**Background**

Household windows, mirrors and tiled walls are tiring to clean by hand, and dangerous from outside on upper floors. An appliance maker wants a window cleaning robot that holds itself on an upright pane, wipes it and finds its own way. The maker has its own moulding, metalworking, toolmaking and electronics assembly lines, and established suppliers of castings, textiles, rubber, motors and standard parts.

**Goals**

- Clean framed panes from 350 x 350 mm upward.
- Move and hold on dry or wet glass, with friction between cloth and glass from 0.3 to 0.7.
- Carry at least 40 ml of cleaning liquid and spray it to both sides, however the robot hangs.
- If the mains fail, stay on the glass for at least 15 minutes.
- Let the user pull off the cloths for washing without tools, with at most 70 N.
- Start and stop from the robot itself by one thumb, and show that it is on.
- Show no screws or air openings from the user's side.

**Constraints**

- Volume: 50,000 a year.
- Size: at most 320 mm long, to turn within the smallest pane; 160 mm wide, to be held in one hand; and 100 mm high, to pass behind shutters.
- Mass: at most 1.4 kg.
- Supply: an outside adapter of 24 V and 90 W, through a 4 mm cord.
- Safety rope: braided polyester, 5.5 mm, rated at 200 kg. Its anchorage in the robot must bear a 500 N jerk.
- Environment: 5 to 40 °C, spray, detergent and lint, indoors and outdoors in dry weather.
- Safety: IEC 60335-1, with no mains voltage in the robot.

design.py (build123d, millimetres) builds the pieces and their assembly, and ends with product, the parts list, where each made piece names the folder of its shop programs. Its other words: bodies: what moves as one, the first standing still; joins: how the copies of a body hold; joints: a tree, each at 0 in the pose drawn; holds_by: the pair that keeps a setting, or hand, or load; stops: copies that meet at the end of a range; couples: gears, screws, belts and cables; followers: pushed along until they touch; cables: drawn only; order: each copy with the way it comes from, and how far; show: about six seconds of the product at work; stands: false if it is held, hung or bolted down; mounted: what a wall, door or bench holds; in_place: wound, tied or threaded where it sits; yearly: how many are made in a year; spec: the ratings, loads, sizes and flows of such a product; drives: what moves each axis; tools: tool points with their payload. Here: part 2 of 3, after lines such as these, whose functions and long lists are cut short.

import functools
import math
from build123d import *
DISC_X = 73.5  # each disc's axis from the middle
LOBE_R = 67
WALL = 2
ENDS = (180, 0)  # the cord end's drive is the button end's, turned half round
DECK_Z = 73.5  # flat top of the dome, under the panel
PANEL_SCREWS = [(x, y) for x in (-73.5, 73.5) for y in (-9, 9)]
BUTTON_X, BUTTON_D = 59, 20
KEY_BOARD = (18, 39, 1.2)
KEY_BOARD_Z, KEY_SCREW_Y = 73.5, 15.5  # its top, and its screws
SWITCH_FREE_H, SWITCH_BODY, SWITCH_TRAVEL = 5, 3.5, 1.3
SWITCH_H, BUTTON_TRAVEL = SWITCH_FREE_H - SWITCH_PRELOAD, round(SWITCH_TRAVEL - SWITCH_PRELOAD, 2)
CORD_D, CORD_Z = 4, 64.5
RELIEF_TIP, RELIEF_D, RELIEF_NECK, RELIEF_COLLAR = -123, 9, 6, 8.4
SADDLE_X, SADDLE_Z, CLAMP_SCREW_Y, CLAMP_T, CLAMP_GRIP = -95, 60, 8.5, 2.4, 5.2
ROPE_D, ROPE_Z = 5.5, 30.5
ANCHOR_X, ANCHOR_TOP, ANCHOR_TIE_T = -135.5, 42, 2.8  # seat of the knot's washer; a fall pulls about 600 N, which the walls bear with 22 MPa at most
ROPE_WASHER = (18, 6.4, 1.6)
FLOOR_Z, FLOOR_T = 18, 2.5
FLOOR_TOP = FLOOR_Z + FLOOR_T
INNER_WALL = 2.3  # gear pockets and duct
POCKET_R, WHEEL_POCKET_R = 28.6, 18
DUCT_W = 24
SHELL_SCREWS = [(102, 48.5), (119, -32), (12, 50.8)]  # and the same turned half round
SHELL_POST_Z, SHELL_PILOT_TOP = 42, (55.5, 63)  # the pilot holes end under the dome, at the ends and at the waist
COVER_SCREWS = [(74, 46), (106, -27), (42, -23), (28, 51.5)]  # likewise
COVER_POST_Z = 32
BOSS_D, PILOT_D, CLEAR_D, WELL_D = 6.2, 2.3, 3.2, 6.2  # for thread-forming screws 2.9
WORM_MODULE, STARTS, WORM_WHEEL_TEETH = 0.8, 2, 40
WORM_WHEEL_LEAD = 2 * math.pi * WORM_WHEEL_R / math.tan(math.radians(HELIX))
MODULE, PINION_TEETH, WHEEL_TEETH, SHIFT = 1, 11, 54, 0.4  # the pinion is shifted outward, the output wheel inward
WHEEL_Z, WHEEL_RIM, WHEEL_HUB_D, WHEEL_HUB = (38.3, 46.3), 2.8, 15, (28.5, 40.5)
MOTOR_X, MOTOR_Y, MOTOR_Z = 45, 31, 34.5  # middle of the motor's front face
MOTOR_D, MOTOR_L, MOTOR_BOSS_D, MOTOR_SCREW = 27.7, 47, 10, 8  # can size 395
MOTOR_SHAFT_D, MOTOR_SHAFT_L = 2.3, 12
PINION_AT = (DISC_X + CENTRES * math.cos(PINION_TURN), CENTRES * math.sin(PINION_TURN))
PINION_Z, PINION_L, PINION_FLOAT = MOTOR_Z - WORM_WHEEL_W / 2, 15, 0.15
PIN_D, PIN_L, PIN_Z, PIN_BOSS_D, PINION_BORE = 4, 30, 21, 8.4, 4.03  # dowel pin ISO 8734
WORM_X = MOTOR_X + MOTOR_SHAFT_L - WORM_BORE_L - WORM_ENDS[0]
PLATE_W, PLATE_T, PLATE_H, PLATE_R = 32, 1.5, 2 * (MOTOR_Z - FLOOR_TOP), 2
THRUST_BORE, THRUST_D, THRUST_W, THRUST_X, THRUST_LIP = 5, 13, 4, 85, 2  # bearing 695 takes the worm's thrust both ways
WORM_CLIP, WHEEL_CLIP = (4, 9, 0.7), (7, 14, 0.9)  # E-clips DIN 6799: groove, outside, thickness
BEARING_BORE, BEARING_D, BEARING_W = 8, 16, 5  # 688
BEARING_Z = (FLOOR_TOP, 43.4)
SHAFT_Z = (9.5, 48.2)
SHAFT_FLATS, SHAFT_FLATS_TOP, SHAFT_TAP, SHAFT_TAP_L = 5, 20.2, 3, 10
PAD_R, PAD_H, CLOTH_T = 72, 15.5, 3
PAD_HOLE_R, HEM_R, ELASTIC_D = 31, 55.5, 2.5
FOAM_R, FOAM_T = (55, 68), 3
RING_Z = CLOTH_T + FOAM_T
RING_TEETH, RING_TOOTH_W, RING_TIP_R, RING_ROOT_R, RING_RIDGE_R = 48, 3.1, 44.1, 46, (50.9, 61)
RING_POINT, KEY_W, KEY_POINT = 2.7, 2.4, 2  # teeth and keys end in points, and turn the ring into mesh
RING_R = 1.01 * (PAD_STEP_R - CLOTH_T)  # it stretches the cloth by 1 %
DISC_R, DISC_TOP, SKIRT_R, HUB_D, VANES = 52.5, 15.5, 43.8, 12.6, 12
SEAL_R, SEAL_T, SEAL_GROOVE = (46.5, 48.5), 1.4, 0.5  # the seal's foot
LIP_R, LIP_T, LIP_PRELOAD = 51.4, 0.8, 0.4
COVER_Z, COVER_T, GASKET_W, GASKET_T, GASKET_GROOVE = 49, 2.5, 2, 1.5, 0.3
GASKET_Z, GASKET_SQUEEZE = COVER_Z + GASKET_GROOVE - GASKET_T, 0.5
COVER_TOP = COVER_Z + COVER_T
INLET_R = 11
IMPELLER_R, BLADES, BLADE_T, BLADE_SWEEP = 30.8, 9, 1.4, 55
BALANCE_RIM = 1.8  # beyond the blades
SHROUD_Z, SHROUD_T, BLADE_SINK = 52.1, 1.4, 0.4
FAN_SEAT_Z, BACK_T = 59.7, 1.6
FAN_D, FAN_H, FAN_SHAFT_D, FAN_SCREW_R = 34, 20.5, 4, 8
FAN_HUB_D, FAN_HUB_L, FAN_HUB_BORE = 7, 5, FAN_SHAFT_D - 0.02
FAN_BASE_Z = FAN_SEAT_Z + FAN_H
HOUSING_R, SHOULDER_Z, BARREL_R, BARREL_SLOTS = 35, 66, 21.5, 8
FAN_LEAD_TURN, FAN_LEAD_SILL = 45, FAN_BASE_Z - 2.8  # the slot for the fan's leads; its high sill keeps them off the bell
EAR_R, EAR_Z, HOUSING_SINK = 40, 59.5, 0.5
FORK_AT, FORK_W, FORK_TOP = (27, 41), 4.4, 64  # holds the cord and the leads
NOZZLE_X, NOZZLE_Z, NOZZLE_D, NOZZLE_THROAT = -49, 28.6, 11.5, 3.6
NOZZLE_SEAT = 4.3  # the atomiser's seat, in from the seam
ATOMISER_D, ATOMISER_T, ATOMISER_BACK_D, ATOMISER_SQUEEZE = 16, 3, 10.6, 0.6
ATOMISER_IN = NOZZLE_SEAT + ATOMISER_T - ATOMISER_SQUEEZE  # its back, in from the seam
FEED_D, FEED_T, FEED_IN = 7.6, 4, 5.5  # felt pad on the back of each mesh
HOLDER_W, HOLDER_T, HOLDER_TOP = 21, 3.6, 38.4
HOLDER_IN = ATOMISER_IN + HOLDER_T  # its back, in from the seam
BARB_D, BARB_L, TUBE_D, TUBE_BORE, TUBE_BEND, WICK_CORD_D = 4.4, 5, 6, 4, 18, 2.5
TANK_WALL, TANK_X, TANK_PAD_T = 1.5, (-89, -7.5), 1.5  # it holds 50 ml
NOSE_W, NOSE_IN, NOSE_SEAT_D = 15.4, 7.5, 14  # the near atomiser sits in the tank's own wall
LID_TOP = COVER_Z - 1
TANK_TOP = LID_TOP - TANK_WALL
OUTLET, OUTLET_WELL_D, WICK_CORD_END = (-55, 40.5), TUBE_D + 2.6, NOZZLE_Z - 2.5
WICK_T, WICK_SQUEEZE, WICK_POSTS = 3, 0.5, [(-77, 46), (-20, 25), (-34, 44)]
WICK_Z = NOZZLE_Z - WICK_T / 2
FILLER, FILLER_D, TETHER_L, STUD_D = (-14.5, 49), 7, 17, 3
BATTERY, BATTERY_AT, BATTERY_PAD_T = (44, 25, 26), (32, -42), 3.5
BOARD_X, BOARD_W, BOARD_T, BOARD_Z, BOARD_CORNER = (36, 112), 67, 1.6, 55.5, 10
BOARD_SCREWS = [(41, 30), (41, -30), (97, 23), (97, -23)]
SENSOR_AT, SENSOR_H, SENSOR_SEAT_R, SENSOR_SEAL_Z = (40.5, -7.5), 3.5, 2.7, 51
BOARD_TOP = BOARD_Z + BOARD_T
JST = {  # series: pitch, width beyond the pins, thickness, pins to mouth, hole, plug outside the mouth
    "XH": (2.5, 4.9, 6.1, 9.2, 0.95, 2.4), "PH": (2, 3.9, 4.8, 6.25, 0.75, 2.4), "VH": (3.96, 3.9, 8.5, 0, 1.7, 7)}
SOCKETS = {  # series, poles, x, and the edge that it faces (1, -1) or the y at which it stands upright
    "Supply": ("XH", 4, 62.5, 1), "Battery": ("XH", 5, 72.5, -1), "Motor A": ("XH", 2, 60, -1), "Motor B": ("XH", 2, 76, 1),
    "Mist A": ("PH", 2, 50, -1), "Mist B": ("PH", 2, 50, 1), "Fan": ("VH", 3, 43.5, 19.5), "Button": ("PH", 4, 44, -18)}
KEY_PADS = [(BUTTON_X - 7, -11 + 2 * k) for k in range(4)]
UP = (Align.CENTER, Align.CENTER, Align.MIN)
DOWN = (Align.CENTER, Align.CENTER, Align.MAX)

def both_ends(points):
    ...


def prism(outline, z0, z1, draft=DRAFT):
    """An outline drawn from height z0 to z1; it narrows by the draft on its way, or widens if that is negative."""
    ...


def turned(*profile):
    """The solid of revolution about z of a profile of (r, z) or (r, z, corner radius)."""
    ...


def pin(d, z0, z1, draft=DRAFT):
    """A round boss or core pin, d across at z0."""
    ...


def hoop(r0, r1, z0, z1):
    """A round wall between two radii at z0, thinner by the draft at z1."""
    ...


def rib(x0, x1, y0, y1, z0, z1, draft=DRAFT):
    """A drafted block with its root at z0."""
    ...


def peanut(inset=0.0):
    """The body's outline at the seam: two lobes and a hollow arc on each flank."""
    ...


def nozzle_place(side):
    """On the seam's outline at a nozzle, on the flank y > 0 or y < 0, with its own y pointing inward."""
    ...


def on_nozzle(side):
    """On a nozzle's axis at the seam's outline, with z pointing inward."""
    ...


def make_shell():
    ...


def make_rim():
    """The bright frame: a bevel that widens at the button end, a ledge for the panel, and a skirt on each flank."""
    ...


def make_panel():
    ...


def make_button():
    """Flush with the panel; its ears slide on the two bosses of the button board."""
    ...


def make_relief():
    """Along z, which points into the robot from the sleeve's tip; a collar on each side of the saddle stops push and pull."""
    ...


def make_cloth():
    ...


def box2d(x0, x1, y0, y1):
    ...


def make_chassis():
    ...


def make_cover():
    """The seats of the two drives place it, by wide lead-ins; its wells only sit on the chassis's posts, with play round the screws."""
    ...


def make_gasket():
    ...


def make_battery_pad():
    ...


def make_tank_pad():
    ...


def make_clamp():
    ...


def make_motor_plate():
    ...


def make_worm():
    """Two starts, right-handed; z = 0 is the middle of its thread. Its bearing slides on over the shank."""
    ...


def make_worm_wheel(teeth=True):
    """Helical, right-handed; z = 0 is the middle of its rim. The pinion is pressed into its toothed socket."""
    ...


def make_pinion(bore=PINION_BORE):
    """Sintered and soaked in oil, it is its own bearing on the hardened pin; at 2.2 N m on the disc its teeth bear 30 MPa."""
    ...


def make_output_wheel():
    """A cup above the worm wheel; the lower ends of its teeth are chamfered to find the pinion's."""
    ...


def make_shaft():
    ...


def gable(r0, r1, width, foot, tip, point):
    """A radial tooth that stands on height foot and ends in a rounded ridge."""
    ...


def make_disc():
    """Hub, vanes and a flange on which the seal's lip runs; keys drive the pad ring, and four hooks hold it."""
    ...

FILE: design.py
def make_ring():
    """Carries foam and cloth; the hem's elastic lies behind the outer ridge."""
    top, plate = DISC_TOP - WALL, RING_Z + 2.5
    with BuildPart() as ring:
        with PolarLocations(0, RING_TEETH, 180 / RING_TEETH):
            add(gable(RING_TIP_R - 0.5, RING_ROOT_R + 1, RING_TOOTH_W, RING_Z, top, RING_POINT))
        add(hoop(RING_ROOT_R, RING_ROOT_R + WALL + 0.4, RING_Z, top))
        add(turned((0, RING_Z), (RING_TIP_R, RING_Z), (RING_TIP_R + 0.05, top - RING_POINT - 0.3), (RING_ROOT_R + 0.8, top), (0, top)), mode=Mode.SUBTRACT)  # bore and mouth
        add(turned((RING_ROOT_R + 1, RING_Z), (RING_R, RING_Z), (RING_R - 0.05, plate, 1), (RING_ROOT_R + 1, plate)))
        add(hoop(RING_RIDGE_R[0] - 0.9, RING_RIDGE_R[0] + 0.9, plate, top))
        add(hoop(RING_RIDGE_R[1] - 1, RING_RIDGE_R[1] + 1, plate, PAD_H - CLOTH_T))
    return ring.part


def washer(outer, bore, t):
    with BuildPart() as flat:
        with BuildSketch():
            Circle(outer / 2)
            Circle(bore / 2, mode=Mode.SUBTRACT)
        extrude(amount=t)
    return flat.part


def make_foam():
    return washer(2 * FOAM_R[1], 2 * FOAM_R[0], FOAM_T)


def make_seal():
    """The outside air presses its greased lip on the disc: about 6 N in all, which drag 0.08 N m."""
    (r0, r1), top, tip = SEAL_R, FLOOR_Z + SEAL_GROOVE, DISC_TOP - LIP_PRELOAD
    with BuildPart() as seal:
        add(turned((r0, top), (r1, top), (r1, top - SEAL_T + 0.5), (LIP_R, tip + LIP_T), (LIP_R, tip), (LIP_R - 0.5, tip), (r1 - 1.1, top - SEAL_T), (r0, top - SEAL_T)))
    return seal.part


def blades(t):
    """Backward-curved blades in plan."""
    at = lambda r, share: (r * math.cos(math.radians(BLADE_SWEEP * share)), -r * math.sin(math.radians(BLADE_SWEEP * share)))
    with BuildLine() as camber:
        ThreePointArc(at(INLET_R + 2.5, 0), at(21, 0.6), at(IMPELLER_R - BALANCE_RIM, 1))
    with BuildSketch() as plan:
        with PolarLocations(0, BLADES):
            SlotArc(camber.edge(), t)
    return plan.sketch


def make_impeller():
    """Moulded round its brass hub."""
    # Welded and pressed on its motor, it is balanced to G6.3 by notches in the rims of back plate and shroud; they are not drawn
    under, low, r = FAN_SEAT_Z - BACK_T, FAN_SEAT_Z - FAN_HUB_L, FAN_HUB_D / 2
    with BuildPart() as impeller:
        add(turned((r, FAN_SEAT_Z), (IMPELLER_R, FAN_SEAT_Z), (IMPELLER_R, under), (r + 2, under, 1.5), (r + 1.6, low), (r, low)))
        add(prism(blades(BLADE_T), under, SHROUD_Z + SHROUD_T - BLADE_SINK))
    return impeller.part


def make_impeller_hub():
    """Knurled outside, and reamed to be pressed on the motor's shaft up to the bell; z = 0 is that end."""
    r, bore = FAN_HUB_D / 2, FAN_HUB_BORE / 2
    with BuildPart() as hub:
        add(turned((bore + 0.3, 0), (r, 0), (r, -FAN_HUB_L), (bore, -FAN_HUB_L), (bore, -0.3)))
    return hub.part


def make_shroud():
    top = SHROUD_Z + SHROUD_T
    with BuildPart() as shroud:
        add(turned((INLET_R, SHROUD_Z - 1.3), (INLET_R + 1.3, SHROUD_Z - 1.3), (INLET_R + 1.3, SHROUD_Z), (IMPELLER_R, SHROUD_Z), (IMPELLER_R, top), (INLET_R, top, 1)))
        add(prism(blades(BLADE_T), top - BLADE_SINK, top, 0), mode=Mode.SUBTRACT)
    return shroud.part


def housing_room():
    """(r, z) up the inside of the fan housing."""
    return [(HOUSING_R - WALL, COVER_TOP - HOUSING_SINK), (HOUSING_R - WALL - 0.25, SHOULDER_Z - WALL, 0.8), (BARREL_R - WALL, SHOULDER_Z - WALL, 2), (BARREL_R - WALL - 0.3, FAN_BASE_Z)]


def make_housing():
    """Collects the impeller's air and leads it past the motor, which hangs from its top."""
    foot, top = COVER_TOP - HOUSING_SINK, FAN_BASE_Z + WALL
    with BuildPart() as housing:
        add(turned((HOUSING_R, foot), (HOUSING_R - 0.25, SHOULDER_Z, 2.5), (BARREL_R, SHOULDER_Z, 1), (BARREL_R - 0.3, top, 1.5), (4, top), (4, FAN_BASE_Z), *housing_room()[::-1]))
        for k in range(BARREL_SLOTS):
            with Locations(Rot(0, 0, FAN_LEAD_TURN + 360 * k / BARREL_SLOTS)):
                add(rib(BARREL_R - 4, BARREL_R + 2, -3.5, 3.5, SHOULDER_Z + 1.5 if k else FAN_LEAD_SILL, top + 1, -1), mode=Mode.SUBTRACT)
        with PolarLocations(0, BARREL_SLOTS, 180 / BARREL_SLOTS):
            add(rib(BARREL_R - 1, BARREL_R + 3, -0.7, 0.7, SHOULDER_Z - 0.5, top - 4))
            add(rib(BARREL_R + 1, HOUSING_R - 1.5, -0.7, 0.7, SHOULDER_Z - 1, FAN_SEAT_Z + 1.3))  # guide vanes
        with BuildSketch(Plane.XY.offset(EAR_Z)):
            with PolarLocations(EAR_R - 2, 4, 45):
                SlotCenterToCenter(4, 7)
            Circle(HOUSING_R - 1, mode=Mode.SUBTRACT)
            with PolarLocations(EAR_R, 4, 45):
                Circle(CLEAR_D / 2, mode=Mode.SUBTRACT)
        extrude(amount=WALL)
        with PolarLocations(FAN_SCREW_R, 4):
            add(pin(3.3, FAN_BASE_Z, top, 0), mode=Mode.SUBTRACT)
    return housing.part


def tank_plan(inset=0.0):
    """The tank fills the room between the flank, the duct and the cord end's gear pocket."""
    with BuildSketch() as plan:
        Polygon((TANK_X[1], DUCT_W / 2 + 3), (TANK_X[1], LOBE_R), (TANK_X[0], LOBE_R), (TANK_X[0], 22), (-DISC_X, 22), (-DISC_X, 29), (-36, 29), (-36, DUCT_W / 2 + 3), align=None)
        add(peanut(5.3), mode=Mode.INTERSECT)
        with Locations((-DISC_X, 0)):
            Circle(POCKET_R + INNER_WALL + 0.7, mode=Mode.SUBTRACT)
        with Locations(nozzle_place(1)):
            Rectangle(HOLDER_W + 5.5, 2 * (HOLDER_IN + 2.5), mode=Mode.SUBTRACT)
        fillet(plan.vertices(), 3)
        with Locations(nozzle_place(1) * Pos(0, NOSE_IN)):
            RectangleRounded(NOSE_W, 12, 2.2, align=(Align.CENTER, Align.MIN))
        if inset:
            offset(amount=-inset)
    return plan.sketch


def make_tank():
    """Its nose carries the near atomiser, and its ears press that onto its seat."""
    floor = FLOOR_TOP + TANK_WALL
    with BuildPart() as tank:
        add(prism(tank_plan(), TANK_TOP, FLOOR_TOP))
        with Locations(nozzle_place(1)):
            add(rib(-HOLDER_W / 2, HOLDER_W / 2, HOLDER_IN - 1.7, HOLDER_IN + 0.2, TANK_TOP, FLOOR_TOP))
        add(prism(tank_plan(TANK_WALL), TANK_TOP, floor), mode=Mode.SUBTRACT)
        with Locations(on_nozzle(1)):
            add([pin(NOSE_SEAT_D, NOSE_IN + 1.4, ATOMISER_IN), pin(ATOMISER_BACK_D, ATOMISER_IN, ATOMISER_IN - 0.8, 1)])
            add(pin(FEED_D, ATOMISER_IN - 0.8, FEED_IN + FEED_T), mode=Mode.SUBTRACT)
        with Locations(FILLER):
            add(pin(FILLER_D + 2 * TANK_WALL, FLOOR_TOP, FLOOR_Z, 1))
            add(pin(FILLER_D, FLOOR_Z, floor + 0.01), mode=Mode.SUBTRACT)
        with Locations(OUTLET, *WICK_POSTS):
            add([rib(-w, w, -l, l, floor, WICK_Z + WICK_SQUEEZE / 2) for w, l in ((4.5, 0.6), (0.6, 2))])
    return tank.part


def make_wick():
    """On an upright pane some edge of this mat always lies in the water; it wets the near feed pad, and the cord that leads to the far one."""
    with BuildPart() as wick:
        with BuildSketch():
            add(tank_plan(TANK_WALL + 0.3))
            with Locations(Vector(FILLER) + Vector(5, 5)):
                RectangleRounded(20, 20, 4, mode=Mode.SUBTRACT)
        extrude(amount=WICK_T)
    return wick.part


def make_feed_pad():
    with BuildPart() as pad:
        Cylinder(FEED_D / 2, FEED_T, align=UP)
    return pad.part


def barb(z):
    """A barbed spigot for tube 4 x 6, standing on height z."""
    return turned((0, z), (BARB_D / 2, z), (BARB_D / 2 - 0.05, z + BARB_L - 2), (BARB_D / 2 + 0.1, z + BARB_L - 1.8), (BARB_D / 2 - 0.15, z + BARB_L), (0, z + BARB_L))


def make_tank_lid():
    """Its fingers hold the wick down; the outlet is sunk, to give the tube room to bend."""
    well, wick = OUTLET_WELL_D, WICK_Z + WICK_T - WICK_SQUEEZE / 2
    with BuildPart() as lid:
        add(prism(tank_plan(), TANK_TOP, LID_TOP, 0))
        add(prism(tank_plan(TANK_WALL + 0.1) - tank_plan(TANK_WALL + 1.2), TANK_TOP, TANK_TOP - 1.2, 0))  # tongue
        with Locations(*WICK_POSTS):
            add(rib(-3, 3, -0.7, 0.7, TANK_TOP, wick))
        with Locations(OUTLET):
            add([pin(well + 2 * TANK_WALL, TANK_TOP, HOLDER_TOP - TANK_WALL), pin(WICK_CORD_D + 2.6, HOLDER_TOP - TANK_WALL, wick)])
            add(pin(well, LID_TOP, HOLDER_TOP), mode=Mode.SUBTRACT)
            add(barb(HOLDER_TOP))
            add(pin(WICK_CORD_D + 0.3, wick, HOLDER_TOP + BARB_L), mode=Mode.SUBTRACT)
    return lid.part


def make_filler_plug():
    """Its head lies under the floor, z = 0, with a fin to pull by; its bead snaps over the tank's floor, and its tether's stud over the chassis's."""
    # The thin crown has a knife slit that lets air in; it is drawn shut
    r, stud, bead, t = FILLER_D / 2, STUD_D / 2, FLOOR_T + TANK_WALL, 1.4
    with BuildPart() as plug:
        with BuildSketch(Plane.XY.offset(-t)):
            Circle(r + 3)
            SlotCenterPoint((TETHER_L / 2, 0), (TETHER_L, 0), 5)
        extrude(amount=t)
        add(rib(-4, 4, 2.8, 5, -t, -t - 7, 1))
        add(turned((0, 0), (r + 0.15, 0), (r + 0.15, bead), (r + 0.45, bead + 0.4), (r - 0.5, bead + 1.6), (0, bead + 1.6)))
        add(turned((0, 0), (stud, 0), (stud, FLOOR_T), (stud + 0.6, FLOOR_T + 0.1), (stud - 0.5, FLOOR_T + 2), (0, FLOOR_T + 2)).moved(Pos(TETHER_L, 0)))
        add(pin(4, -t, bead + 1, 2), mode=Mode.SUBTRACT)
    return plug.part


def make_holder():
    """Leads the wick cord to the far atomiser, and presses that onto its seat; y points inward, y = 0 is the back of its plate."""
    with BuildSketch() as plate:
        add(box2d(-HOLDER_W / 2, HOLDER_W / 2, FLOOR_TOP, HOLDER_TOP))
        chamfer(plate.vertices().group_by(Axis.Y)[0], 1)
    with BuildPart() as holder:
        add(prism(plate.sketch, 0, HOLDER_T).rotate(Axis.X, 90))
        add([pin(TUBE_D, NOZZLE_Z - 4, HOLDER_TOP, 0), barb(HOLDER_TOP)])
        with Locations(Pos(0, 0, NOZZLE_Z) * Rot(-90, 0, 0)):
            add(pin(ATOMISER_BACK_D, -HOLDER_T, -HOLDER_T - 0.8, 1))
            add(pin(ATOMISER_BACK_D, 0, 0.8, 1))
            add(pin(FEED_D, -HOLDER_T - 0.8, FEED_IN + FEED_T - HOLDER_IN), mode=Mode.SUBTRACT)
        add(pin(WICK_CORD_D + 0.1, HOLDER_TOP + BARB_L, WICK_CORD_END), mode=Mode.SUBTRACT)
    return holder.part


def socket_place(name):
    """Middle of a socket's pin row on the main board; a side-entry socket's mouth is its -y."""
    series, poles, x, y = SOCKETS[name]
    return Pos(x, y * (BOARD_W / 2 - JST[series][3]), BOARD_TOP) * Rot(0, 0, 90 + 90 * y) if abs(y) == 1 else Pos(x, y, BOARD_TOP)


def pin_xs(series, poles):
    return [(k - (poles - 1) / 2) * JST[series][0] for k in range(poles)]


def make_main_board():
    x0, x1, y, c = *BOARD_X, BOARD_W / 2, BOARD_CORNER
    with BuildPart() as board:
        with BuildSketch():
            Polygon((x0, -y), (x1 - c, -y), (x1, c - y), (x1, y - c), (x1 - c, y), (x0, y), align=None)
            with Locations(*BOARD_SCREWS):
                Circle(1.35, mode=Mode.SUBTRACT)
            for name, (series, poles, *_) in SOCKETS.items():
                with Locations(*[tuple((socket_place(name) * Pos(x, 0)).position)[:2] for x in pin_xs(series, poles)]):
                    Circle(JST[series][4] / 2, mode=Mode.SUBTRACT)
        extrude(amount=BOARD_T)
    return board.part


def make_key_board():
    with BuildPart() as board:
        with BuildSketch():
            with Locations((BUTTON_X, 0)):
                Rectangle(*KEY_BOARD[:2])
                with GridLocations(0, 2 * KEY_SCREW_Y, 1, 2):
                    Circle(1.35, mode=Mode.SUBTRACT)
            with Locations(*KEY_PADS):
                Circle(0.4, mode=Mode.SUBTRACT)
        extrude(amount=KEY_BOARD[2])
    return board.part



def screw(d, length, head_d, head_h, tip=0.0):
    """A pan-head screw with a cross recess; with a tip, it forms its own thread."""
    end = [(0.1 * d, -length), (d / 2, tip - length)] if tip else [(0.38 * d, -length), (d / 2, 0.12 * d - length)]
    with BuildPart() as part:
        add(turned((0, -length), *end, (d / 2, 0), (head_d / 2, 0), (head_d / 2, head_h, head_h / 2), (0, head_h)))
        with Locations((0, 0, head_h)), PolarLocations(0, 2, 0, 180):
            Box(head_d / 2, d / 5, head_h / 2, align=DOWN, mode=Mode.SUBTRACT)
    return part.part


def make_button_screw():
    with BuildPart() as part:
        add(turned((0, -5), (1.15, -5), (1.5, -4.64), (1.5, 0), (2.85, 0), (2.85, 0.25), (2.3, 1.1), (1.3, 1.65), (0, 1.65)))
        with BuildSketch(Plane.XY.offset(0.6)):
            RegularPolygon(1, 6, major_radius=False)
        extrude(amount=1.1, mode=Mode.SUBTRACT)
    return part.part


def make_dowel_pin():
    r = PIN_D / 2
    with BuildPart() as dowel:
        add(turned((0, 0), (r - 0.17, 0), (r, 0.63), (r, PIN_L, 0.32), (0, PIN_L)))
    return dowel.part


def make_clip(groove, outside, t):
    with BuildPart() as clip:
        with BuildSketch():
            Circle(outside / 2)
            Circle(groove / 2, mode=Mode.SUBTRACT)
            Rectangle(outside, 0.83 * groove, align=(Align.MIN, Align.CENTER), mode=Mode.SUBTRACT)
        extrude(amount=t)
    return clip.part


def make_drive_motor():
    r = MOTOR_D / 2
    with BuildPart() as motor:
        add(turned((MOTOR_SHAFT_D / 2 + 0.02, -MOTOR_L - 2.5), (5, -MOTOR_L - 2.5), (5, -MOTOR_L), (r - 0.5, -MOTOR_L), (r - 0.5, 5.5 - MOTOR_L), (r, 5.5 - MOTOR_L), (r, 0, 0.9),
                   (MOTOR_BOSS_D / 2, 0), (MOTOR_BOSS_D / 2, 2), (MOTOR_SHAFT_D / 2 + 0.02, 2), (MOTOR_SHAFT_D / 2 + 0.02, -5), (9.3, -5), (9.3, -38),
                   (MOTOR_SHAFT_D / 2 + 0.02, -38)))
        with Locations((0, 0, -MOTOR_L)), GridLocations(0, 18, 1, 2):
            Box(2.8, 0.4, 4, align=DOWN)  # terminals
        with GridLocations(2 * MOTOR_SCREW, 0, 2, 1):
            Cylinder(1.25, 3.5, align=DOWN, mode=Mode.SUBTRACT)
    return motor.part


def make_drive_rotor():
    """Its rear end stands out of the can, and bears on the press's anvil while the worm goes on."""
    with BuildPart() as shaft:
        r = MOTOR_SHAFT_D / 2
        add(turned((0, -MOTOR_L - 3), (r, -MOTOR_L - 3), (r, -37), (9, -37), (9, -6), (r, -6), (r, MOTOR_SHAFT_L - 0.6), (r - 0.5, MOTOR_SHAFT_L), (0, MOTOR_SHAFT_L)))
    return shaft.part


def make_fan_stator():
    """The base lies on z = 0, and the bell stands toward +z."""
    with BuildPart() as stator:
        with BuildSketch():
            Circle(14.6)
            with PolarLocations(14.6, 4, 45):
                Circle(5, mode=Mode.SUBTRACT)
            with PolarLocations(FAN_SCREW_R, 4):
                Circle(1.5, mode=Mode.SUBTRACT)
        extrude(amount=3.5)
        Cylinder(5.6, FAN_H - 3, align=UP)
        with BuildSketch(Plane.XY.offset(4.5)):
            Circle(14)
            with PolarLocations(11.8, 9):
                Rectangle(8.4, 1.4, mode=Mode.SUBTRACT)  # between nine coils
        extrude(amount=FAN_H - 8)
        Cylinder(2.9, FAN_H, align=UP, mode=Mode.SUBTRACT)
    return stator.part


def make_fan_bell():
    with BuildPart() as bell:
        add(turned((0, 0.5), (2.85, 0.5), (2.85, FAN_H - 2.5), (14.25, FAN_H - 2.5), (14.25, 4), (FAN_D / 2, 4), (FAN_D / 2, FAN_H - 1, 0.6), (6.5, FAN_H - 1), (6.5, FAN_H), (0, FAN_H)))
        with Locations((0, 0, FAN_H - 2)), PolarLocations(10.5, 6):
            Cylinder(2.8, 3, mode=Mode.SUBTRACT)
        r, end = FAN_SHAFT_D / 2, FAN_H + FAN_HUB_L + 0.5
        add(turned((0, FAN_H), (r, FAN_H), (r, end - 0.5), (r - 0.3, end), (0, end)))
    return bell.part


def make_battery():
    with BuildPart() as pack:
        Box(*BATTERY, align=UP)
        fillet(pack.edges().filter_by(Axis.X), 2)
    return pack.part


def make_atomiser():
    with BuildPart() as disc:
        add(turned((0.5, 1), (4.5, 1), (4.5, 0), (ATOMISER_D / 2, 0, 0.5), (ATOMISER_D / 2, ATOMISER_T, 0.5), (ATOMISER_BACK_D / 2 - 0.1, ATOMISER_T), (ATOMISER_BACK_D / 2 - 0.1, 1.7), (0.5, 1.7)))
    return disc.part


def over_the_top(d, bore, z0, z1):
    """A tube or cord from height z0 at the tank's outlet, over the cover, to z1 at the far holder."""
    a, b, top = Vector(OUTLET), (nozzle_place(-1) * Pos(0, HOLDER_IN)).position, HOLDER_TOP + BARB_L + TUBE_BEND
    with BuildPart() as tube:
        with BuildLine() as way:
            FilletPolyline(*[p + Vector(0, 0, z) for p, z in ((a, z0), (a, top), (b, top), (b, z1))], radius=TUBE_BEND)
        with BuildSketch(Plane(a + Vector(0, 0, z0))):
            Circle(d / 2)
            if bore:
                Circle(bore / 2, mode=Mode.SUBTRACT)
        sweep(path=way.line)
    return tube.part


def make_tube():
    return over_the_top(TUBE_D, TUBE_BORE, HOLDER_TOP + 0.3, HOLDER_TOP + 0.3)


def make_wick_cord():
    return over_the_top(WICK_CORD_D, 0, WICK_Z + WICK_T - 1, WICK_CORD_END)


def make_sensor():
    """Its pads lie on z = 0, and its port points to +z."""
    with BuildPart() as sensor:
        Box(7, 7, SENSOR_H, align=UP)
        with GridLocations(2.54, 8, 3, 2):
            Box(0.9, 1.6, 0.25, align=UP)
        Cylinder(1.5, SENSOR_H + 5.5, align=UP)
        with Locations((0, 0, 2)):
            Cylinder(0.6, 8, align=UP, mode=Mode.SUBTRACT)
    return sensor.part


def mouth(series, upright):
    """The middle of a socket's mouth, with z pointing out of it and y to the key."""
    t, reach = JST[series][2:4]
    return Pos(0, -0.5, t + 1) if upright else Pos(0, -reach, t / 2) * Rot(90, 0, 0)


def make_plug(series, poles):
    pitch, more, t = JST[series][:3]
    wide = (poles - 1) * pitch + more
    with BuildPart() as plug:
        Box(wide - 1.7, t - 1.7, t - 1.2, align=DOWN)
        Box(wide - 0.4, t - 1.7, JST[series][5], align=UP)
        with Locations((0, t / 2 - 0.6, 0)):
            Box(1.6, 0.8, t - 2, align=DOWN)  # key
    return plug.part


def make_socket(series, poles, upright):
    pitch, more, t, reach, hole = JST[series][:5]
    wide = (poles - 1) * pitch + more
    with BuildPart() as socket:
        with Locations(mouth(series, upright)):
            Box(wide, t, t + 1 if upright else reach + 1, align=DOWN)
            Box(wide - 1.6, t - 1.6, t - 1.2, align=DOWN, mode=Mode.SUBTRACT)
            with Locations((0, t / 2, 0)):
                Box(1.7, 2, t - 2, align=DOWN, mode=Mode.SUBTRACT)
        with Locations(*[(x, 0, 0) for x in pin_xs(series, poles)]):
            Cylinder(hole / 2 - 0.1, 3.2, align=DOWN)
    return socket.part


def make_switch_body():
    with BuildPart() as body:
        Box(6, 6, SWITCH_BODY, align=UP)
        with GridLocations(7.4, 4.5, 2, 2):
            Box(1.6, 0.7, 0.3, align=UP)
        with Locations((0, 0, SWITCH_BODY)):
            Cylinder(1.85, 0.8 + BUTTON_TRAVEL, align=DOWN, mode=Mode.SUBTRACT)
    return body.part


def make_switch_plunger():
    with BuildPart() as plunger:
        with Locations((0, 0, SWITCH_H)):
            Cylinder(1.75, SWITCH_H - SWITCH_BODY + 0.8, align=DOWN)
    return plunger.part


def make_knot():
    with BuildPart() as knot:
        add(turned((0, 0), (7, 0, 3), (7, 11, 5), (0, 11)))
    return knot.part


def turn(end):
    return Rot(0, 0, end)


def disc_place(end, z=0.0):
    return turn(end) * Pos(DISC_X, 0, z)


def motor_place(end, x=MOTOR_X):
    """On a drive motor's axis, with z along its shaft and x level."""
    return turn(end) * Pos(x, MOTOR_Y, MOTOR_Z) * Rot(0, 90, 0) * Rot(0, 0, 90)


def plug_place(name):
    return socket_place(name) * mouth(SOCKETS[name][0], abs(SOCKETS[name][3]) > 1)


def pinion_place(end, z=0.0):
    return turn(end) * Pos(*PINION_AT, z)


FLIP = Rot(180, 0, 0)
FAN = Pos(0, 0, FAN_BASE_Z) * FLIP
SWITCH = Pos(BUTTON_X, 0, KEY_BOARD_Z) * Rot(0, 0, 90)

if __name__ == "__main__":
    screw_29, screw_22, screw_22_long = screw(2.9, 9.5, 5.5, 2.4, 2.3), screw(2.2, 6.5, 4.2, 1.8, 1.75), screw(2.2, 9.5, 4.2, 1.8, 1.75)
    motor_screw, disc_screw, fan_screw, disc_washer = screw(2.5, 4, 5, 2.1), screw(SHAFT_TAP, 10, 5.6, 2.4), make_button_screw(), washer(7, 3.2, 0.5)
    outer_ring, inner_ring = washer(BEARING_D, 10.8, BEARING_W), washer(10.6, BEARING_BORE, BEARING_W)
    thrust_outer, thrust_inner, worm_clip, wheel_clip = washer(THRUST_D, 7.8, THRUST_W), washer(7.6, THRUST_BORE, THRUST_W), make_clip(*WORM_CLIP), make_clip(*WHEEL_CLIP)
    motor, rotor, plate, worm, shaft = make_drive_motor(), make_drive_rotor(), make_motor_plate(), make_worm(), make_shaft()
    worm_wheel, pinion, dowel, wheel, elastic = make_worm_wheel(), make_pinion(), make_dowel_pin(), make_output_wheel(), Torus(RING_RIDGE_R[1] - 1 - ELASTIC_D / 2, ELASTIC_D / 2)
    disc, seal, ring, foam, cloth, atomiser, feed_pad = make_disc(), make_seal(), make_ring(), make_foam(), make_cloth(), make_atomiser(), make_feed_pad()
    assembly = Compound(children=[
        Pos() * make_chassis(),  # Chassis-1
        Pos() * make_shell(),  # Shell-1
        Pos() * make_rim(),  # Rim-1
        Pos() * make_panel(),  # Panel-1
        Pos() * make_button(),  # Button-1
        Pos(RELIEF_TIP, 0, CORD_Z) * Rot(0, 90, 0) * make_relief(),  # Cord relief-1
        Pos(SADDLE_X, 0) * make_clamp(),  # Cord clamp-1
        Pos(ANCHOR_X, 0, ROPE_Z) * Rot(0, 90, 0) * washer(*ROPE_WASHER),  # Rope washer-1
        Pos(ANCHOR_X + ROPE_WASHER[2], 0, ROPE_Z) * Rot(0, 90, 0) * make_knot(),  # Rope knot-1
        Pos() * make_cover(),  # Duct cover-1
        Pos(0, 0, GASKET_Z) * make_gasket(),  # Duct gasket-1
        *[motor_place(end) * motor for end in ENDS],  # Drive motor
        *[motor_place(end) * rotor for end in ENDS],  # Drive rotor
        *[motor_place(end) * plate for end in ENDS],  # Motor plate
        *[motor_place(end) * Pos(s * MOTOR_SCREW, 0, PLATE_T) * motor_screw for end in ENDS for s in (-1, 1)],  # Motor screw
        *[motor_place(end, WORM_X) * worm for end in ENDS],  # Worm
        *[motor_place(end, THRUST_X) * thrust_outer for end in ENDS],  # Worm bearing outer ring
        *[motor_place(end, THRUST_X) * thrust_inner for end in ENDS],  # Worm bearing inner ring
        *[motor_place(end, THRUST_X - WORM_CLIP[2] - 0.05) * worm_clip for end in ENDS],  # Worm clip
        *[disc_place(end, WHEEL_HUB[1] + 0.05) * wheel_clip for end in ENDS],  # Wheel clip
        *[pinion_place(end, PIN_Z) * dowel for end in ENDS],  # Pinion pin
        *[pinion_place(end, MOTOR_Z) * worm_wheel for end in ENDS],  # Worm wheel
        *[pinion_place(end, PINION_Z) * pinion for end in ENDS],  # Pinion
        *[disc_place(end) * wheel for end in ENDS],  # Output wheel
        *[disc_place(end) * shaft for end in ENDS],  # Output shaft
        *[disc_place(end, z) * outer_ring for z in BEARING_Z for end in ENDS],  # Bearing outer ring
        *[disc_place(end, z) * inner_ring for z in BEARING_Z for end in ENDS],  # Bearing inner ring
        *[disc_place(end) * seal for end in ENDS],  # Disc seal
        *[disc_place(end) * disc for end in ENDS],  # Disc
        *[disc_place(end, SHAFT_Z[0] - WALL - 0.5) * disc_washer for end in ENDS],  # Disc washer
        *[disc_place(end, SHAFT_Z[0] - WALL - 0.5) * FLIP * disc_screw for end in ENDS],  # Disc screw
        *[disc_place(end) * ring for end in ENDS],  # Pad ring
        *[disc_place(end, CLOTH_T) * foam for end in ENDS],  # Pad foam
        *[disc_place(end) * cloth for end in ENDS],  # Pad cloth
        *[disc_place(end, PAD_H - CLOTH_T - ELASTIC_D / 2 + 0.2) * elastic for end in ENDS],  # Pad elastic
        Pos() * make_housing(),  # Fan housing-1
        FAN * make_fan_stator(),  # Fan stator-1
        FAN * make_fan_bell(),  # Fan rotor-1
        Pos() * make_impeller(),  # Impeller-1
        Pos() * make_shroud(),  # Impeller shroud-1
        Pos(0, 0, FAN_SEAT_Z) * make_impeller_hub(),  # Impeller hub-1
        *[Rot(0, 0, a) * Pos(FAN_SCREW_R, 0, FAN_BASE_Z + WALL) * fan_screw for a in range(0, 360, 90)],  # Fan motor screw
        *[Rot(0, 0, a) * Pos(EAR_R, 0, EAR_Z + WALL) * screw_29 for a in range(45, 360, 90)],  # Housing screw
        *[Pos(x, y, COVER_POST_Z + WALL) * screw_29 for x, y in both_ends(COVER_SCREWS)],  # Cover screw
        *[Pos(x, y, SHELL_POST_Z - WALL) * FLIP * screw_29 for x, y in both_ends(SHELL_SCREWS)],  # Shell screw
        *[Pos(x, y, DECK_Z - WALL) * FLIP * screw_22 for x, y in PANEL_SCREWS],  # Panel screw
        *[Pos(x, y, BOARD_TOP) * screw_22 for x, y in BOARD_SCREWS],  # Board screw
        *[Pos(BUTTON_X, s * KEY_SCREW_Y, KEY_BOARD_Z - KEY_BOARD[2]) * FLIP * screw_22 for s in (-1, 1)],  # Button board screw

        *[Pos(SADDLE_X, s * CLAMP_SCREW_Y, SADDLE_Z - CLAMP_T) * FLIP * screw_22_long for s in (-1, 1)],  # Clamp screw
        Pos() * make_tank(),  # Tank-1
        Pos(0, 0, WICK_Z) * make_wick(),  # Wick-1
        Pos(-23, 35, COVER_Z - TANK_PAD_T) * make_tank_pad(),  # Tank pad-1
        Pos() * make_tank_lid(),  # Tank lid-1
        Pos(*FILLER, FLOOR_Z) * make_filler_plug(),  # Filler plug-1
        *[on_nozzle(side) * Pos(0, 0, NOZZLE_SEAT - ATOMISER_SQUEEZE / 2) * atomiser for side in (-1, 1)],  # Atomiser
        *[on_nozzle(side) * Pos(0, 0, FEED_IN) * feed_pad for side in (-1, 1)],  # Feed pad
        nozzle_place(-1) * Pos(0, HOLDER_IN) * make_holder(),  # Atomiser holder-1
        Pos() * make_tube(),  # Long water tube-1
        Pos() * make_wick_cord(),  # Wick cord-1
        Pos(*BATTERY_AT, FLOOR_TOP) * make_battery(),  # Battery-1
        Pos(BATTERY_AT[0] - 9, BATTERY_AT[1] + 5, COVER_Z - BATTERY_PAD_T) * make_battery_pad(),  # Battery pad-1
        Pos(0, 0, BOARD_Z) * make_main_board(),  # Main board-1
        Pos(*SENSOR_AT, BOARD_Z) * FLIP * make_sensor(),  # Pressure sensor-1
        Pos(*SENSOR_AT, SENSOR_SEAL_Z) * Torus(2.25, 0.75),  # Sensor O-ring-1
        Pos(0, 0, KEY_BOARD_Z - KEY_BOARD[2]) * make_key_board(),  # Button board-1
        SWITCH * make_switch_body(),  # Switch-1
        SWITCH * make_switch_plunger(),  # Switch plunger-1
        socket_place("Supply") * make_socket("XH", 4, False),  # Supply socket-1
        socket_place("Battery") * make_socket("XH", 5, False),  # Battery socket-1
        socket_place("Fan") * make_socket("VH", 3, True),  # Fan socket-1
        socket_place("Button") * make_socket("PH", 4, True),  # Button socket-1
        *[socket_place(name) * make_socket("XH", 2, False) for name in ("Motor A", "Motor B")],  # Motor socket
        *[socket_place(name) * make_socket("PH", 2, False) for name in ("Mist A", "Mist B")],  # Atomiser socket
        plug_place("Supply") * make_plug("XH", 4),  # Supply plug-1
        plug_place("Battery") * make_plug("XH", 5),  # Battery plug-1
        plug_place("Fan") * make_plug("VH", 3),  # Fan plug-1
        plug_place("Button") * make_plug("PH", 4),  # Button plug-1
        *[plug_place(name) * make_plug("XH", 2) for name in ("Motor A", "Motor B")],  # Motor plug
        *[plug_place(name) * make_plug("PH", 2) for name in ("Mist A", "Mist B")],  # Atomiser plug
    ])


def copies(name, count, first=1):
    return [f"{name}-{k}" for k in range(first, first + count)]


def made(folder, material, finish, **more):
    return {"folder": folder, "material": material, "finish": finish, **more}


def bought(name, material, finish, grams, **more):
    return {"bought": name, "material": material, "finish": finish, "grams": grams, **more}


def tapped(d, pitch, points, depth):
    return [{"male": False, "d": d, "pitch": pitch, "from": [x, y, z], "to": [x, y, z + depth]} for x, y, z in points]


def put(names, way=(0, 0, 1), travel=40, **more):
    return {"put": [names] if isinstance(names, str) else names, "from": list(way), "travel": travel, **more}


def group(name, first, *steps):
    return {"group": name, "steps": [{"put": [first] if isinstance(first, str) else first}, *steps]}


def axis_of(place):
    return [round(v, 4) for v in place.z_axis.direction]


def cable(d, finish, points, start=None, end=None):
    """Through the points, each passed in the direction from its one neighbour to the other."""
    points = [Vector(p) for p in points]
    ways = [((points[max(k - 1, 0)] - p).normalized() if k else Vector()) * -1 + ((points[k + 1] - p).normalized() if k < len(points) - 1 else Vector()) for k, p in enumerate(points)]
    ways[0], ways[-1] = Vector(start or ways[0]), Vector(end or ways[-1])
    return {"d": d, "finish": finish, "through": [["body", [round(v, 2) for v in p], [round(v, 3) for v in w.normalized()]] for p, w in zip(points, ways)]}


def lead(name, d, colours, starts, start, way, spread=(0, 0, 1)):
    """The cores of one lead, side by side from their terminals to their poles in the plug."""
    plug, cores = plug_place(name), []
    for k, (colour, first, x) in enumerate(zip(colours, starts, pin_xs(*SOCKETS[name][:2]))):
        shift = Vector(spread) * (k - (len(colours) - 1) / 2) * d
        cores.append(cable(d, colour + " plastic", [first, *(Vector(p) + shift for p in way), (plug * Pos(x, 0, JST[SOCKETS[name][0]][5])).position], start, -plug.z_axis.direction))
    return cores


def motor_terminals(end):
    return [(motor_place(end) * Pos(1.4, y, -MOTOR_L - 2.6)).position for y in (-9, 9)]


def by_fan(r, z, aside=0.0):
    """A point on the way of the fan's leads: out over the sill, down the barrel and through the collar's notch."""
    return (Rot(0, 0, FAN_LEAD_TURN) * Pos(r, aside, z)).position


def atomiser_leads(side):
    return [(nozzle_place(side) * Pos(x, NOZZLE_SEAT + 1.4, NOZZLE_Z + ATOMISER_D / 2 - 0.1)).position for x in (-0.6, 0.6)]


DRIVE_MOTOR = "brushed DC motor 395, 24 V 19 W, 7600 rpm, stall 0.11 N m at 3.6 A, shaft 2.3 x 12, with suppressors and a PTC cut-out"
FAN_MOTOR = "brushless blower motor 34 x 20.5, outer rotor, 9 slots, 6 poles, 2100 KV, 24 V 50 W, 4 A peak, ground shaft 4"
TACT_SWITCH = "long-travel tactile switch 6 x 6 x 5 with a rubber dome, surface mount, 1.3 mm, 4 N"
SIDES = list(zip((1, 2), "AB", ENDS))
LEADS = [("Supply", "Supply", 1), ("Battery", "Battery", 1), ("Fan", "Fan", 1), ("Button", "Button", 1), ("Motor A", "Motor", 1), ("Motor B", "Motor", 2), ("Mist A", "Atomiser", 1), ("Mist B", "Atomiser", 2)]
SHELL_LEADS = ("Supply", "Button")  # they hang from the shell
BELOW = (0, 0, -1)
SWING = 35

PIECES = {
    "Chassis": made("chassis", "ABS", "#1c1c1e plastic"),
    "Shell": made("shell", "ABS", "#b4b5b8 paint"),
    "Rim": made("rim", "ABS", "chrome"),
    "Panel": made("panel", "ABS", "#0c0c0e plastic"),
    "Button": made("button", "PC", "#101018 plastic"),
    "Cord relief": made("cord_relief", "TPE", "black rubber"),
    "Cord clamp": made("cord_clamp", "ABS", "black plastic"),
    "Duct cover": made("duct_cover", "ABS", "dark grey plastic"),
    "Duct gasket": made("duct_gasket", "foam", "black foam"),
    "Motor plate": made("motor_plate", "galvanised steel DX51D", "zinc steel"),
    "Worm": made("worm", "brass C360", "brass"),
    "Worm wheel": made("worm_wheel", "acetal (POM)", "white plastic"),
    "Pinion": made("pinion", "sintered bronze", "bronze"),
    "Output wheel": made("output_wheel", "acetal (POM)", "white plastic"),
    "Output shaft": made("output_shaft", "stainless steel 303", "stainless steel"),
    "Disc seal": made("disc_seal", "rubber NBR", "black rubber"),
    "Disc": made("disc", "acetal (POM)", "black plastic"),
    "Pad ring": made("pad_ring", "ABS", "dark grey plastic"),
    "Pad foam": made("pad_foam", "foam", "dark grey foam"),
    "Pad cloth": made("pad_cloth", "fabric", "#3a3a3c fabric"),
    "Fan housing": made("fan_housing", "PC-ABS", "black plastic"),
    "Impeller": made("impeller", "PA6-GF30", "light grey plastic"),
    "Impeller hub": made("impeller_hub", "brass C360", "brass"),
    "Impeller shroud": made("impeller_shroud", "PA6-GF30", "light grey plastic"),
    "Tank": made("tank", "ABS", "#cfe3ee plastic"),
    "Tank lid": made("tank_lid", "ABS", "#cfe3ee plastic"),
    "Filler plug": made("filler_plug", "silicone", "grey rubber"),
    "Atomiser holder": made("atomiser_holder", "ABS", "white plastic"),
    "Battery pad": made("battery_pad", "foam", "black foam"),
    "Tank pad": made("tank_pad", "foam", "black foam"),
    "Wick": made("wick", "felt", "white felt"),  # polyester felt
    "Feed pad": made("feed_pad", "felt", "white felt"),
    "Main board": made("main_board", "FR4", "green plastic"),
    "Button board": made("button_board", "FR4", "green plastic"),
    "Drive motor": bought(DRIVE_MOTOR, "steel", "zinc steel", 72, threads=tapped(2.5, 0.45, [(-MOTOR_SCREW, 0, 0), (MOTOR_SCREW, 0, 0)], -3.5)),
    "Drive rotor": bought(DRIVE_MOTOR, "steel", "steel", 33),
    "Fan stator": bought(FAN_MOTOR, "copper on silicon steel", "copper", 26.3, threads=tapped(3, 0.5, [(FAN_SCREW_R, 0, 0), (-FAN_SCREW_R, 0, 0), (0, FAN_SCREW_R, 0), (0, -FAN_SCREW_R, 0)], 3.5)),
    "Fan rotor": bought(FAN_MOTOR, "aluminium and steel", "grey anodised", 20.7),
    "Worm bearing outer ring": {"bought": "BEARING 695"},
    "Worm bearing inner ring": {"bought": "BEARING 695"},
    "Pinion pin": bought("hardened dowel pin 4 m6 x 30, steel, ISO 8734", "bearing steel 100Cr6", "steel", 2.9),
    "Worm clip": {"bought": "DIN6799 4"},
    "Wheel clip": {"bought": "DIN6799 7"},
    "Bearing outer ring": {"bought": "BEARING 688"},  # 688-2RS, whose lips keep the suction in; they are not drawn
    "Bearing inner ring": {"bought": "BEARING 688"},
    "Battery": bought("lithium-ion battery pack, 4 pouch cells 602540 in series, 14.8 V 0.6 Ah 5 C, with protection board and thermistor", "lithium cells in shrink sleeve", "blue plastic", 62),
    "Atomiser": bought("ultrasonic mesh atomiser 13.8, 108 kHz 1.5 W, in a silicone rim 16 x 3", "silicone", "white rubber", 1.2),
    "Long water tube": bought("silicone tube 4 x 6, 125 long", "silicone", "clear", 2.3, tube=TUBE_D),
    "Wick cord": bought("wick cord 2.5 of polyester felt, 145 long", "felt", "white felt", 0.3),
    "Pad elastic": bought("round elastic 2.5, sewn to a loop of 300", "rubber", "dark grey rubber", 1.6),
    "Pressure sensor": bought("pressure sensor XGZP6859D, -10 to 0 kPa, 3.3 V", "PPS", "black plastic", 0.4),
    "Sensor O-ring": {"bought": "ORING 3x1.5"},
    "Rope washer": bought("large or penny washer ISO7093 M6, 18 x 1.6, zinc steel", "mild steel", "zinc steel", 2.8),
    "Rope knot": bought("stopper knot of the braided polyester safety rope 5.5, 200 kg", "polyester rope", "black fabric", 2),  # it is tied in the rope's own end
    "Switch": bought(TACT_SWITCH, "pa6", "black plastic", 0.25),
    "Switch plunger": bought(TACT_SWITCH, "pom", "grey plastic", 0.03),
    **{f"{name} socket": bought(f"JST {part} header, keyed, {amps} A a pole", "pa6", "white plastic", 0.6) for name, part, amps in (
        ("Supply", "S4B-XH-A", 3), ("Battery", "S5B-XH-A", 3), ("Fan", "B3P-VH", 10), ("Button", "B4B-PH-K", 2), ("Motor", "S2B-XH-A", 3), ("Atomiser", "S2B-PH-K", 2))},
    **{f"{name} plug": bought(f"JST {part} plug with crimp contacts", "pa6", "white plastic", 0.4) for name, part in (
        ("Supply", "XHP-4"), ("Battery", "XHP-5"), ("Fan", "VHR-3N"), ("Button", "PHR-4"), ("Motor", "XHP-2"), ("Atomiser", "PHR-2"))},
    **{name: {"bought": "TAPPING 2.9x9.5"} for name in ("Housing screw", "Cover screw", "Shell screw")},
    **{name: {"bought": "TAPPING 2.2x6.5"} for name in ("Panel screw", "Board screw", "Button board screw")},
    "Clamp screw": {"bought": "TAPPING 2.2x9.5"},
    # The three kinds of machine screw go in with thread locker, which is not among the joins
    "Motor screw": {"bought": "ISO7045 M2.5x4"},
    "Fan motor screw": {"bought": "ISO7380 M3x5"},
    "Disc screw": {"bought": "ISO7045 M3x10", "material": "stainless steel 304", "finish": "stainless steel"},
    "Disc washer": {"bought": "ISO7089 M3", "material": "stainless steel 304", "finish": "stainless steel"},
}
COUNTS = {"Cover screw": 2 * len(COVER_SCREWS), "Shell screw": 2 * len(SHELL_SCREWS), "Panel screw": len(PANEL_SCREWS), "Board screw": len(BOARD_SCREWS),
          **dict.fromkeys(("Motor screw", "Bearing outer ring", "Fan motor screw", "Housing screw"), 4),
          **dict.fromkeys(("Drive motor", "Motor plate", "Worm bearing outer ring", "Disc seal", "Button board screw", "Clamp screw", "Pinion pin", "Atomiser", "Feed pad",
                           "Motor socket", "Atomiser socket", "Motor plug", "Atomiser plug"), 2)}
RUNNING = {
    **{f"disc {x}": [f"{name}-{k}" for name in ("Pad cloth", "Pad elastic", "Pad foam", "Pad ring", "Disc", "Disc washer", "Disc screw", "Output shaft", "Output wheel", "Wheel clip", "Bearing inner ring")] + [f"Bearing inner ring-{k + 2}"] for k, x, _ in SIDES},
    **{f"pinion {x}": [f"Pinion-{k}", f"Worm wheel-{k}"] for k, x, _ in SIDES},
    **{f"worm {x}": [f"{name}-{k}" for name in ("Drive rotor", "Worm", "Worm bearing inner ring", "Worm clip")] for k, x, _ in SIDES},
    "fan": ["Fan rotor-1", "Impeller-1", "Impeller shroud-1", "Impeller hub-1"],
    "button": ["Button-1"],
    "plunger": ["Switch plunger-1"],
}
BODY = [copy for name in PIECES if not any(f"{name}-1" in body for body in RUNNING.values()) for copy in copies(name, COUNTS.get(name, 1))]

product = {
    "name": "Window cleaning robot",
    "yearly": 50000,
    "pieces": PIECES,
    "bodies": {**RUNNING, "body": BODY},
    "joins": [
        *[join for k in (1, 2) for join in (
            [f"Worm-{k}", f"Drive rotor-{k}", "press"], [f"Pinion pin-{k}", "Chassis-1", "press"], [f"Pinion-{k}", f"Worm wheel-{k}", "press"],
            [f"Output wheel-{k}", f"Output shaft-{k}", "press"], [f"Disc-{k}", f"Output shaft-{k}", "press"],
            [f"Worm bearing inner ring-{k}", f"Worm-{k}", "press"], [f"Worm clip-{k}", f"Worm-{k}", "snap"], [f"Wheel clip-{k}", f"Output shaft-{k}", "snap"],
            [f"Bearing outer ring-{k}", "Chassis-1", "press"], [f"Bearing outer ring-{k + 2}", "Duct cover-1", "press"],
            [f"Bearing inner ring-{k}", f"Output shaft-{k}", "press"], [f"Bearing inner ring-{k + 2}", f"Output shaft-{k}", "press"],
            [f"Disc seal-{k}", "Chassis-1", "glue"], [f"Pad ring-{k}", f"Disc-{k}", "snap"], [f"Pad foam-{k}", f"Pad ring-{k}", "glue"],
            [f"Pad elastic-{k}", f"Pad cloth-{k}", "sew"], [f"Pad cloth-{k}", f"Pad ring-{k}", "press"])],  # the cloth is stretched on by hand, and the elastic draws its hem over the ridge
        ["Impeller-1", "Impeller hub-1", "overmould"], ["Impeller hub-1", "Fan rotor-1", "press"],
        ["Impeller shroud-1", "Impeller-1", "weld"], ["Tank lid-1", "Tank-1", "weld"],  # ultrasonic; the ridges that melt are not drawn
        ["Atomiser-1", "Atomiser holder-1", "press"], ["Atomiser-2", "Tank-1", "press"], ["Filler plug-1", "Tank-1", "press"],
        ["Duct gasket-1", "Duct cover-1", "glue"], ["Battery pad-1", "Duct cover-1", "glue"], ["Tank pad-1", "Duct cover-1", "glue"],
        ["Long water tube-1", "Tank lid-1", "press"], ["Long water tube-1", "Atomiser holder-1", "press"],
        ["Pressure sensor-1", "Main board-1", "solder"], ["Switch-1", "Button board-1", "solder"],
        *[join for _, name, k in LEADS for join in ([f"{name} socket-{k}", "Main board-1", "solder"], [f"{name} plug-{k}", f"{name} socket-{k}", "press"])],  # the plugs have a friction latch
    ],
    "joints": [
        {"name": "disc A", "type": "hinge", "on": "disc A", "moves": "body", "at": [-DISC_X, 0, FLOOR_TOP], "axis": [0, 0, -1]},
        {"name": "disc B", "type": "hinge", "on": "body", "moves": "disc B", "at": [DISC_X, 0, FLOOR_TOP], "axis": [0, 0, 1]},
        *[{"name": f"pinion {x}", "type": "hinge", "on": "body", "moves": f"pinion {x}", "at": list(pinion_place(end, MOTOR_Z).position), "axis": [0, 0, 1]} for _, x, end in SIDES],
        *[{"name": f"worm {x}", "type": "hinge", "on": "body", "moves": f"worm {x}", "at": list(motor_place(end).position), "axis": axis_of(motor_place(end))} for _, x, end in SIDES],
        {"name": "fan", "type": "hinge", "on": "body", "moves": "fan", "at": [0, 0, FAN_SEAT_Z], "axis": [0, 0, 1]},
        {"name": "button", "type": "slide", "on": "body", "moves": "button", "at": [BUTTON_X, 0, KEY_BOARD_Z + SWITCH_H], "axis": [0, 0, -1], "range": [0, BUTTON_TRAVEL], "holds_by": ["Button-1", "Switch plunger-1"]},
        {"name": "plunger", "type": "slide", "on": "body", "moves": "plunger", "at": [BUTTON_X, 0, KEY_BOARD_Z + SWITCH_BODY], "axis": [0, 0, -1], "range": [0, BUTTON_TRAVEL]},
    ],
    "followers": [{"joint": "plunger", "between": ["Switch plunger-1", "Button-1"], "toward": -1}],
    "stops": [{"joint": "button", "at": 0, "between": ["Button-1", "Panel-1"]}, {"joint": "button", "at": BUTTON_TRAVEL, "between": ["Button-1", "Switch plunger-1"]},
              {"joint": "plunger", "at": BUTTON_TRAVEL, "between": ["Switch plunger-1", "Switch-1"]}],
    "couples": [couple for k, x, _ in SIDES for couple in (
        {"follows": f"pinion {x}", "drive": f"disc {x}", "ratio": -WHEEL_TEETH / PINION_TEETH, "between": [f"Pinion-{k}", f"Output wheel-{k}"]},
        {"follows": f"worm {x}", "drive": f"pinion {x}", "ratio": WORM_WHEEL_TEETH / STARTS, "between": [f"Worm-{k}", f"Worm wheel-{k}"]})],
    # Discs: 0.022 N m and 0.72 A at 6080 rpm, through 20 : 1 at 74 % and 54 : 11 at 95 %, give 1.5 N m at 62 rpm; the drivers' 1.1 A limit gives 2.2 N m.
    #   At 1.5 N m the acetal teeth bear 13 MPa in the worm wheel and 20 MPa in the output wheel. At rest the drivers brake the motors.
    # Suction: the controller holds 4 kPa, which draws each pad on with 45 N at the foam's radius of 60. At a friction of 0.5, wiping and the seal take 1.44 N m.
    #   By the discs' current it lowers that to 2.8 kPa on dry glass, and raises it to 5.5 kPa on slippery glass.
    # Fan: 0.014 N m at 27000 rpm for 4 kPa; 33000 rpm and 6 kPa with the pads sealed.
    #   On the battery the discs stop and it holds 2.4 kPa at 21000 rpm, down to 12 V, for 20 minutes: 16 N of grip at a friction of 0.3, against 12 N of weight.
    "drives": [
        *[{"joint": f"disc {x}", "by": [f"Drive motor-{k}", f"Drive rotor-{k}"], "rated": 1.5, "peak": 2.2, "speed": 370} for k, x, _ in SIDES],
        {"joint": "fan", "by": ["Fan stator-1", "Fan rotor-1"], "rated": 0.014, "peak": 0.018, "speed": 198000},
    ],
    "tools": [{"on": f"Pad cloth-{k}", "at": list(disc_place(end).position), "payload_kg": 0.025} for k, _, end in SIDES],  # the only payload is the 50 ml in the tank
    # Rails: 24 V 3.75 A from the outside adapter, by the cord and a 5 A fuse; it feeds the held rail, or with the fan at rest the charger (16.6 V, 0.5 A).
    #   Held rail, 3.7 A: 24 V by a MOSFET. Fan 50 W, discs 2 x 17.3 W, atomisers 3 W and logic 1 W are 88.6 W; the controller reads the shunts,
    #   and takes from fan and spray what a disc draws over its rating. When the mains fail, the battery's 14.8 V (3 A) follow by a diode,
    #   through a MOSFET that the controller holds on only while the robot is at work; else the pack is cut off.
    #   3.3 V, 0.5 A from the converter: controller with its radio, inertial sensor, pressure sensor, buzzer, button and its LED.
    # Disc motors: one H-bridge each with a shunt, limited to 1.1 A, by a pair of AWG 22 to an XH plug. No brakes or encoders.
    # Fan motor: sensorless inverter, 4 A peak, by three AWG 22 to a VH plug. Atomisers: a half-bridge and a coil each, by a pair to a PH plug.
    # Battery: two poles each for plus and minus, and the thermistor, in an XH plug. Button: four cores to a PH plug; a press stops the discs, a long one the fan.
    "cables": [
        cable(CORD_D, "black rubber", [(-262, 0, 40), (-222, 0, 55), (-180, 0, 63), (-140, 0, CORD_Z), (RELIEF_TIP, 0, CORD_Z), (-90, 0, CORD_Z),
                                       (-74, -1, 61), (-61, -14, 57.5), (-74, -28, 58), (-87, -15, 64), (-75, 0, 66.5), (-52, 12, 68),  # its loop lets the shell be laid aside
                                       (-28, 36, 66.5), (6, 41, 62.5), (*FORK_AT, 61.5), (35, 41.5, 61.2), (49, 49, 60.2), (plug_place("Supply") * Pos(0, 0, 2.4)).position], end=(0, -1, 0)),
        cable(ROPE_D, "#202022 fabric", [(-262, 0, 22), (-222, 0, 27.5), (-175, 0, ROPE_Z), (-142, 0, ROPE_Z), (ANCHOR_X + ROPE_WASHER[2], 0, ROPE_Z)]),
        *lead("Motor A", 1.3, ("red", "black"), motor_terminals(180), (0, -1, 0), [(4.6, -44, 39), (4, -50, 46), (9, -49, 53.5), (30, -46, 54), (52, -44, 57)], (1, 0, 0)),
        *lead("Motor B", 1.3, ("red", "black"), motor_terminals(0), (0, 1, 0), [(-4.6, 44, 39), (-2, 50, 47), (3, 47, 53.5), (14, 42, 53.5), (*FORK_AT, 53.5), (45, 44, 54), (68, 45, 56.5)], (0.7, 0.7, 0)),
        *lead("Battery", 1.3, ("red", "red", "yellow", "black", "black"), [(BATTERY_AT[0] + BATTERY[0] / 2, BATTERY_AT[1] + y, 42) for y in (4, 2, 0, -2, -4)], (1, 0, 0), [(66, -44, 46), (72.5, -44, 55)], (0.7, -0.7, 0)),
        *lead("Mist A", 0.9, ("red", "black"), atomiser_leads(-1), (0, 0, 1), [(-46, -57.5, 44), (-45, -51, 51), (-34, -46, 55.5), (-14, -42, 57), (14, -41, 57), (42, -41, 59)], (0.7, -0.7, 0)),
        *lead("Mist B", 0.9, ("red", "black"), atomiser_leads(1), (0, 0, 1), [(-45, 58, 46), (-36, 51, 55), (-14, 42, 57), (14, 41, 57), (*FORK_AT, 57), (42, 41, 57.5)], (0, 1, 0)),
        *lead("Fan", 1.3, ("blue", "yellow", "red"), [by_fan(9.5, FAN_BASE_Z - 1.5, y) for y in (1.3, 0, -1.3)], by_fan(1, 0),
              [*[by_fan(r, FAN_LEAD_SILL + z) for r, z in ((19, 2), (21.2, 1), (22.7, -1.1), (24, -8.1), (26.6, -10.3))],
               (23.5, 22, 67), (29, 21, 68.5), (36, 13, 68.5), (41.5, 6, 72), (43.5, 7, 78), (43.5, 14, 80.3)], (0.7, -0.7, 0)),
        *lead("Button", 0.9, ("red", "black", "white", "blue"), [(x, y, KEY_BOARD_Z) for x, y in KEY_PADS], (0, 0, 1), [(48.5, -8, 77), (46, -7, 71), (52, -10, 66.5), (70, -10, 65), (86, -10, 64.5), (90, -16, 64), (82, -19, 65.5), (62, -18, 68), (52, -22.5, 70), (46, -20, 72)], (0, 1, 0)),  # its loop lets the shell be laid aside
    ],
    "order": [
        {"put": ["Chassis-1"]},
        *[step for k, x, end in SIDES for step in (
            group(f"worm {x}", f"Worm-{k}", put([f"Worm bearing outer ring-{k}", f"Worm bearing inner ring-{k}"], axis_of(motor_place(end) * FLIP), 50),
                  put(f"Worm clip-{k}", axis_of(motor_place(end) * Rot(0, -90, 0)), 12)),
            group(f"motor {x}", [f"Drive motor-{k}", f"Drive rotor-{k}"], *[put(names, axis_of(motor_place(end)), 20) for names in (f"Motor plate-{k}", copies("Motor screw", 2, 2 * k - 1), f"@worm {x}")]),
            put(f"@motor {x}"), put(f"Pinion pin-{k}"),
            group(f"pinion {x}", f"Worm wheel-{k}", put(f"Pinion-{k}")),
            put(f"@pinion {x}", travel=25, lead=round(WORM_WHEEL_LEAD), at=list(pinion_place(end).position)),
            group(f"wheel {x}", f"Output shaft-{k}", put(f"Output wheel-{k}"), {"put": [f"Wheel clip-{k}"], "path": [[13 * v for v in axis_of(disc_place(end) * Rot(0, -90, 0))], [0, 0, 15]]},
                  put([f"Bearing outer ring-{k}", f"Bearing inner ring-{k}"], BELOW), put([f"Bearing outer ring-{k + 2}", f"Bearing inner ring-{k + 2}"])),
            put(f"@wheel {x}", travel=45))],
        group("sprayer", "Atomiser holder-1", *[put(name, axis_of(on_nozzle(-1) * FLIP), 10) for name in ("Feed pad-1", "Atomiser-1")]), put("@sprayer"),
        group("tank", "Tank-1", put("Wick-1"), put("Tank lid-1"), *[put(name, axis_of(on_nozzle(1) * FLIP), 10) for name in ("Feed pad-2", "Atomiser-2")]), put("@tank"),
        put("Battery-1"), put("Rope washer-1"), put("Rope knot-1"),  # the rope comes knotted, and its free end is passed out through washer and band
        group("cover", "Duct cover-1", put(["Duct gasket-1", "Battery pad-1", "Tank pad-1"], BELOW)),
        put("@cover"), put(copies("Cover screw", 8)),
        group("tube", "Long water tube-1", {"put": ["Wick cord-1"], "in_place": "threaded"}), put("@tube"),
        group("impeller", "Impeller hub-1", put("Impeller-1", BELOW), put("Impeller shroud-1", BELOW)),
        group("fan", "Fan housing-1", put(["Fan stator-1", "Fan rotor-1"], BELOW), put(copies("Fan motor screw", 4)), put("@impeller", BELOW)),  # the fan's leads get their plug once they are over the sill
        put("@fan"), put(copies("Housing screw", 4)), put("Sensor O-ring-1"),
        group("board", "Main board-1", put("Pressure sensor-1", BELOW), put([f"{name} socket-{k}" for _, name, k in LEADS])),
        put("@board"), put(copies("Board screw", 4)),
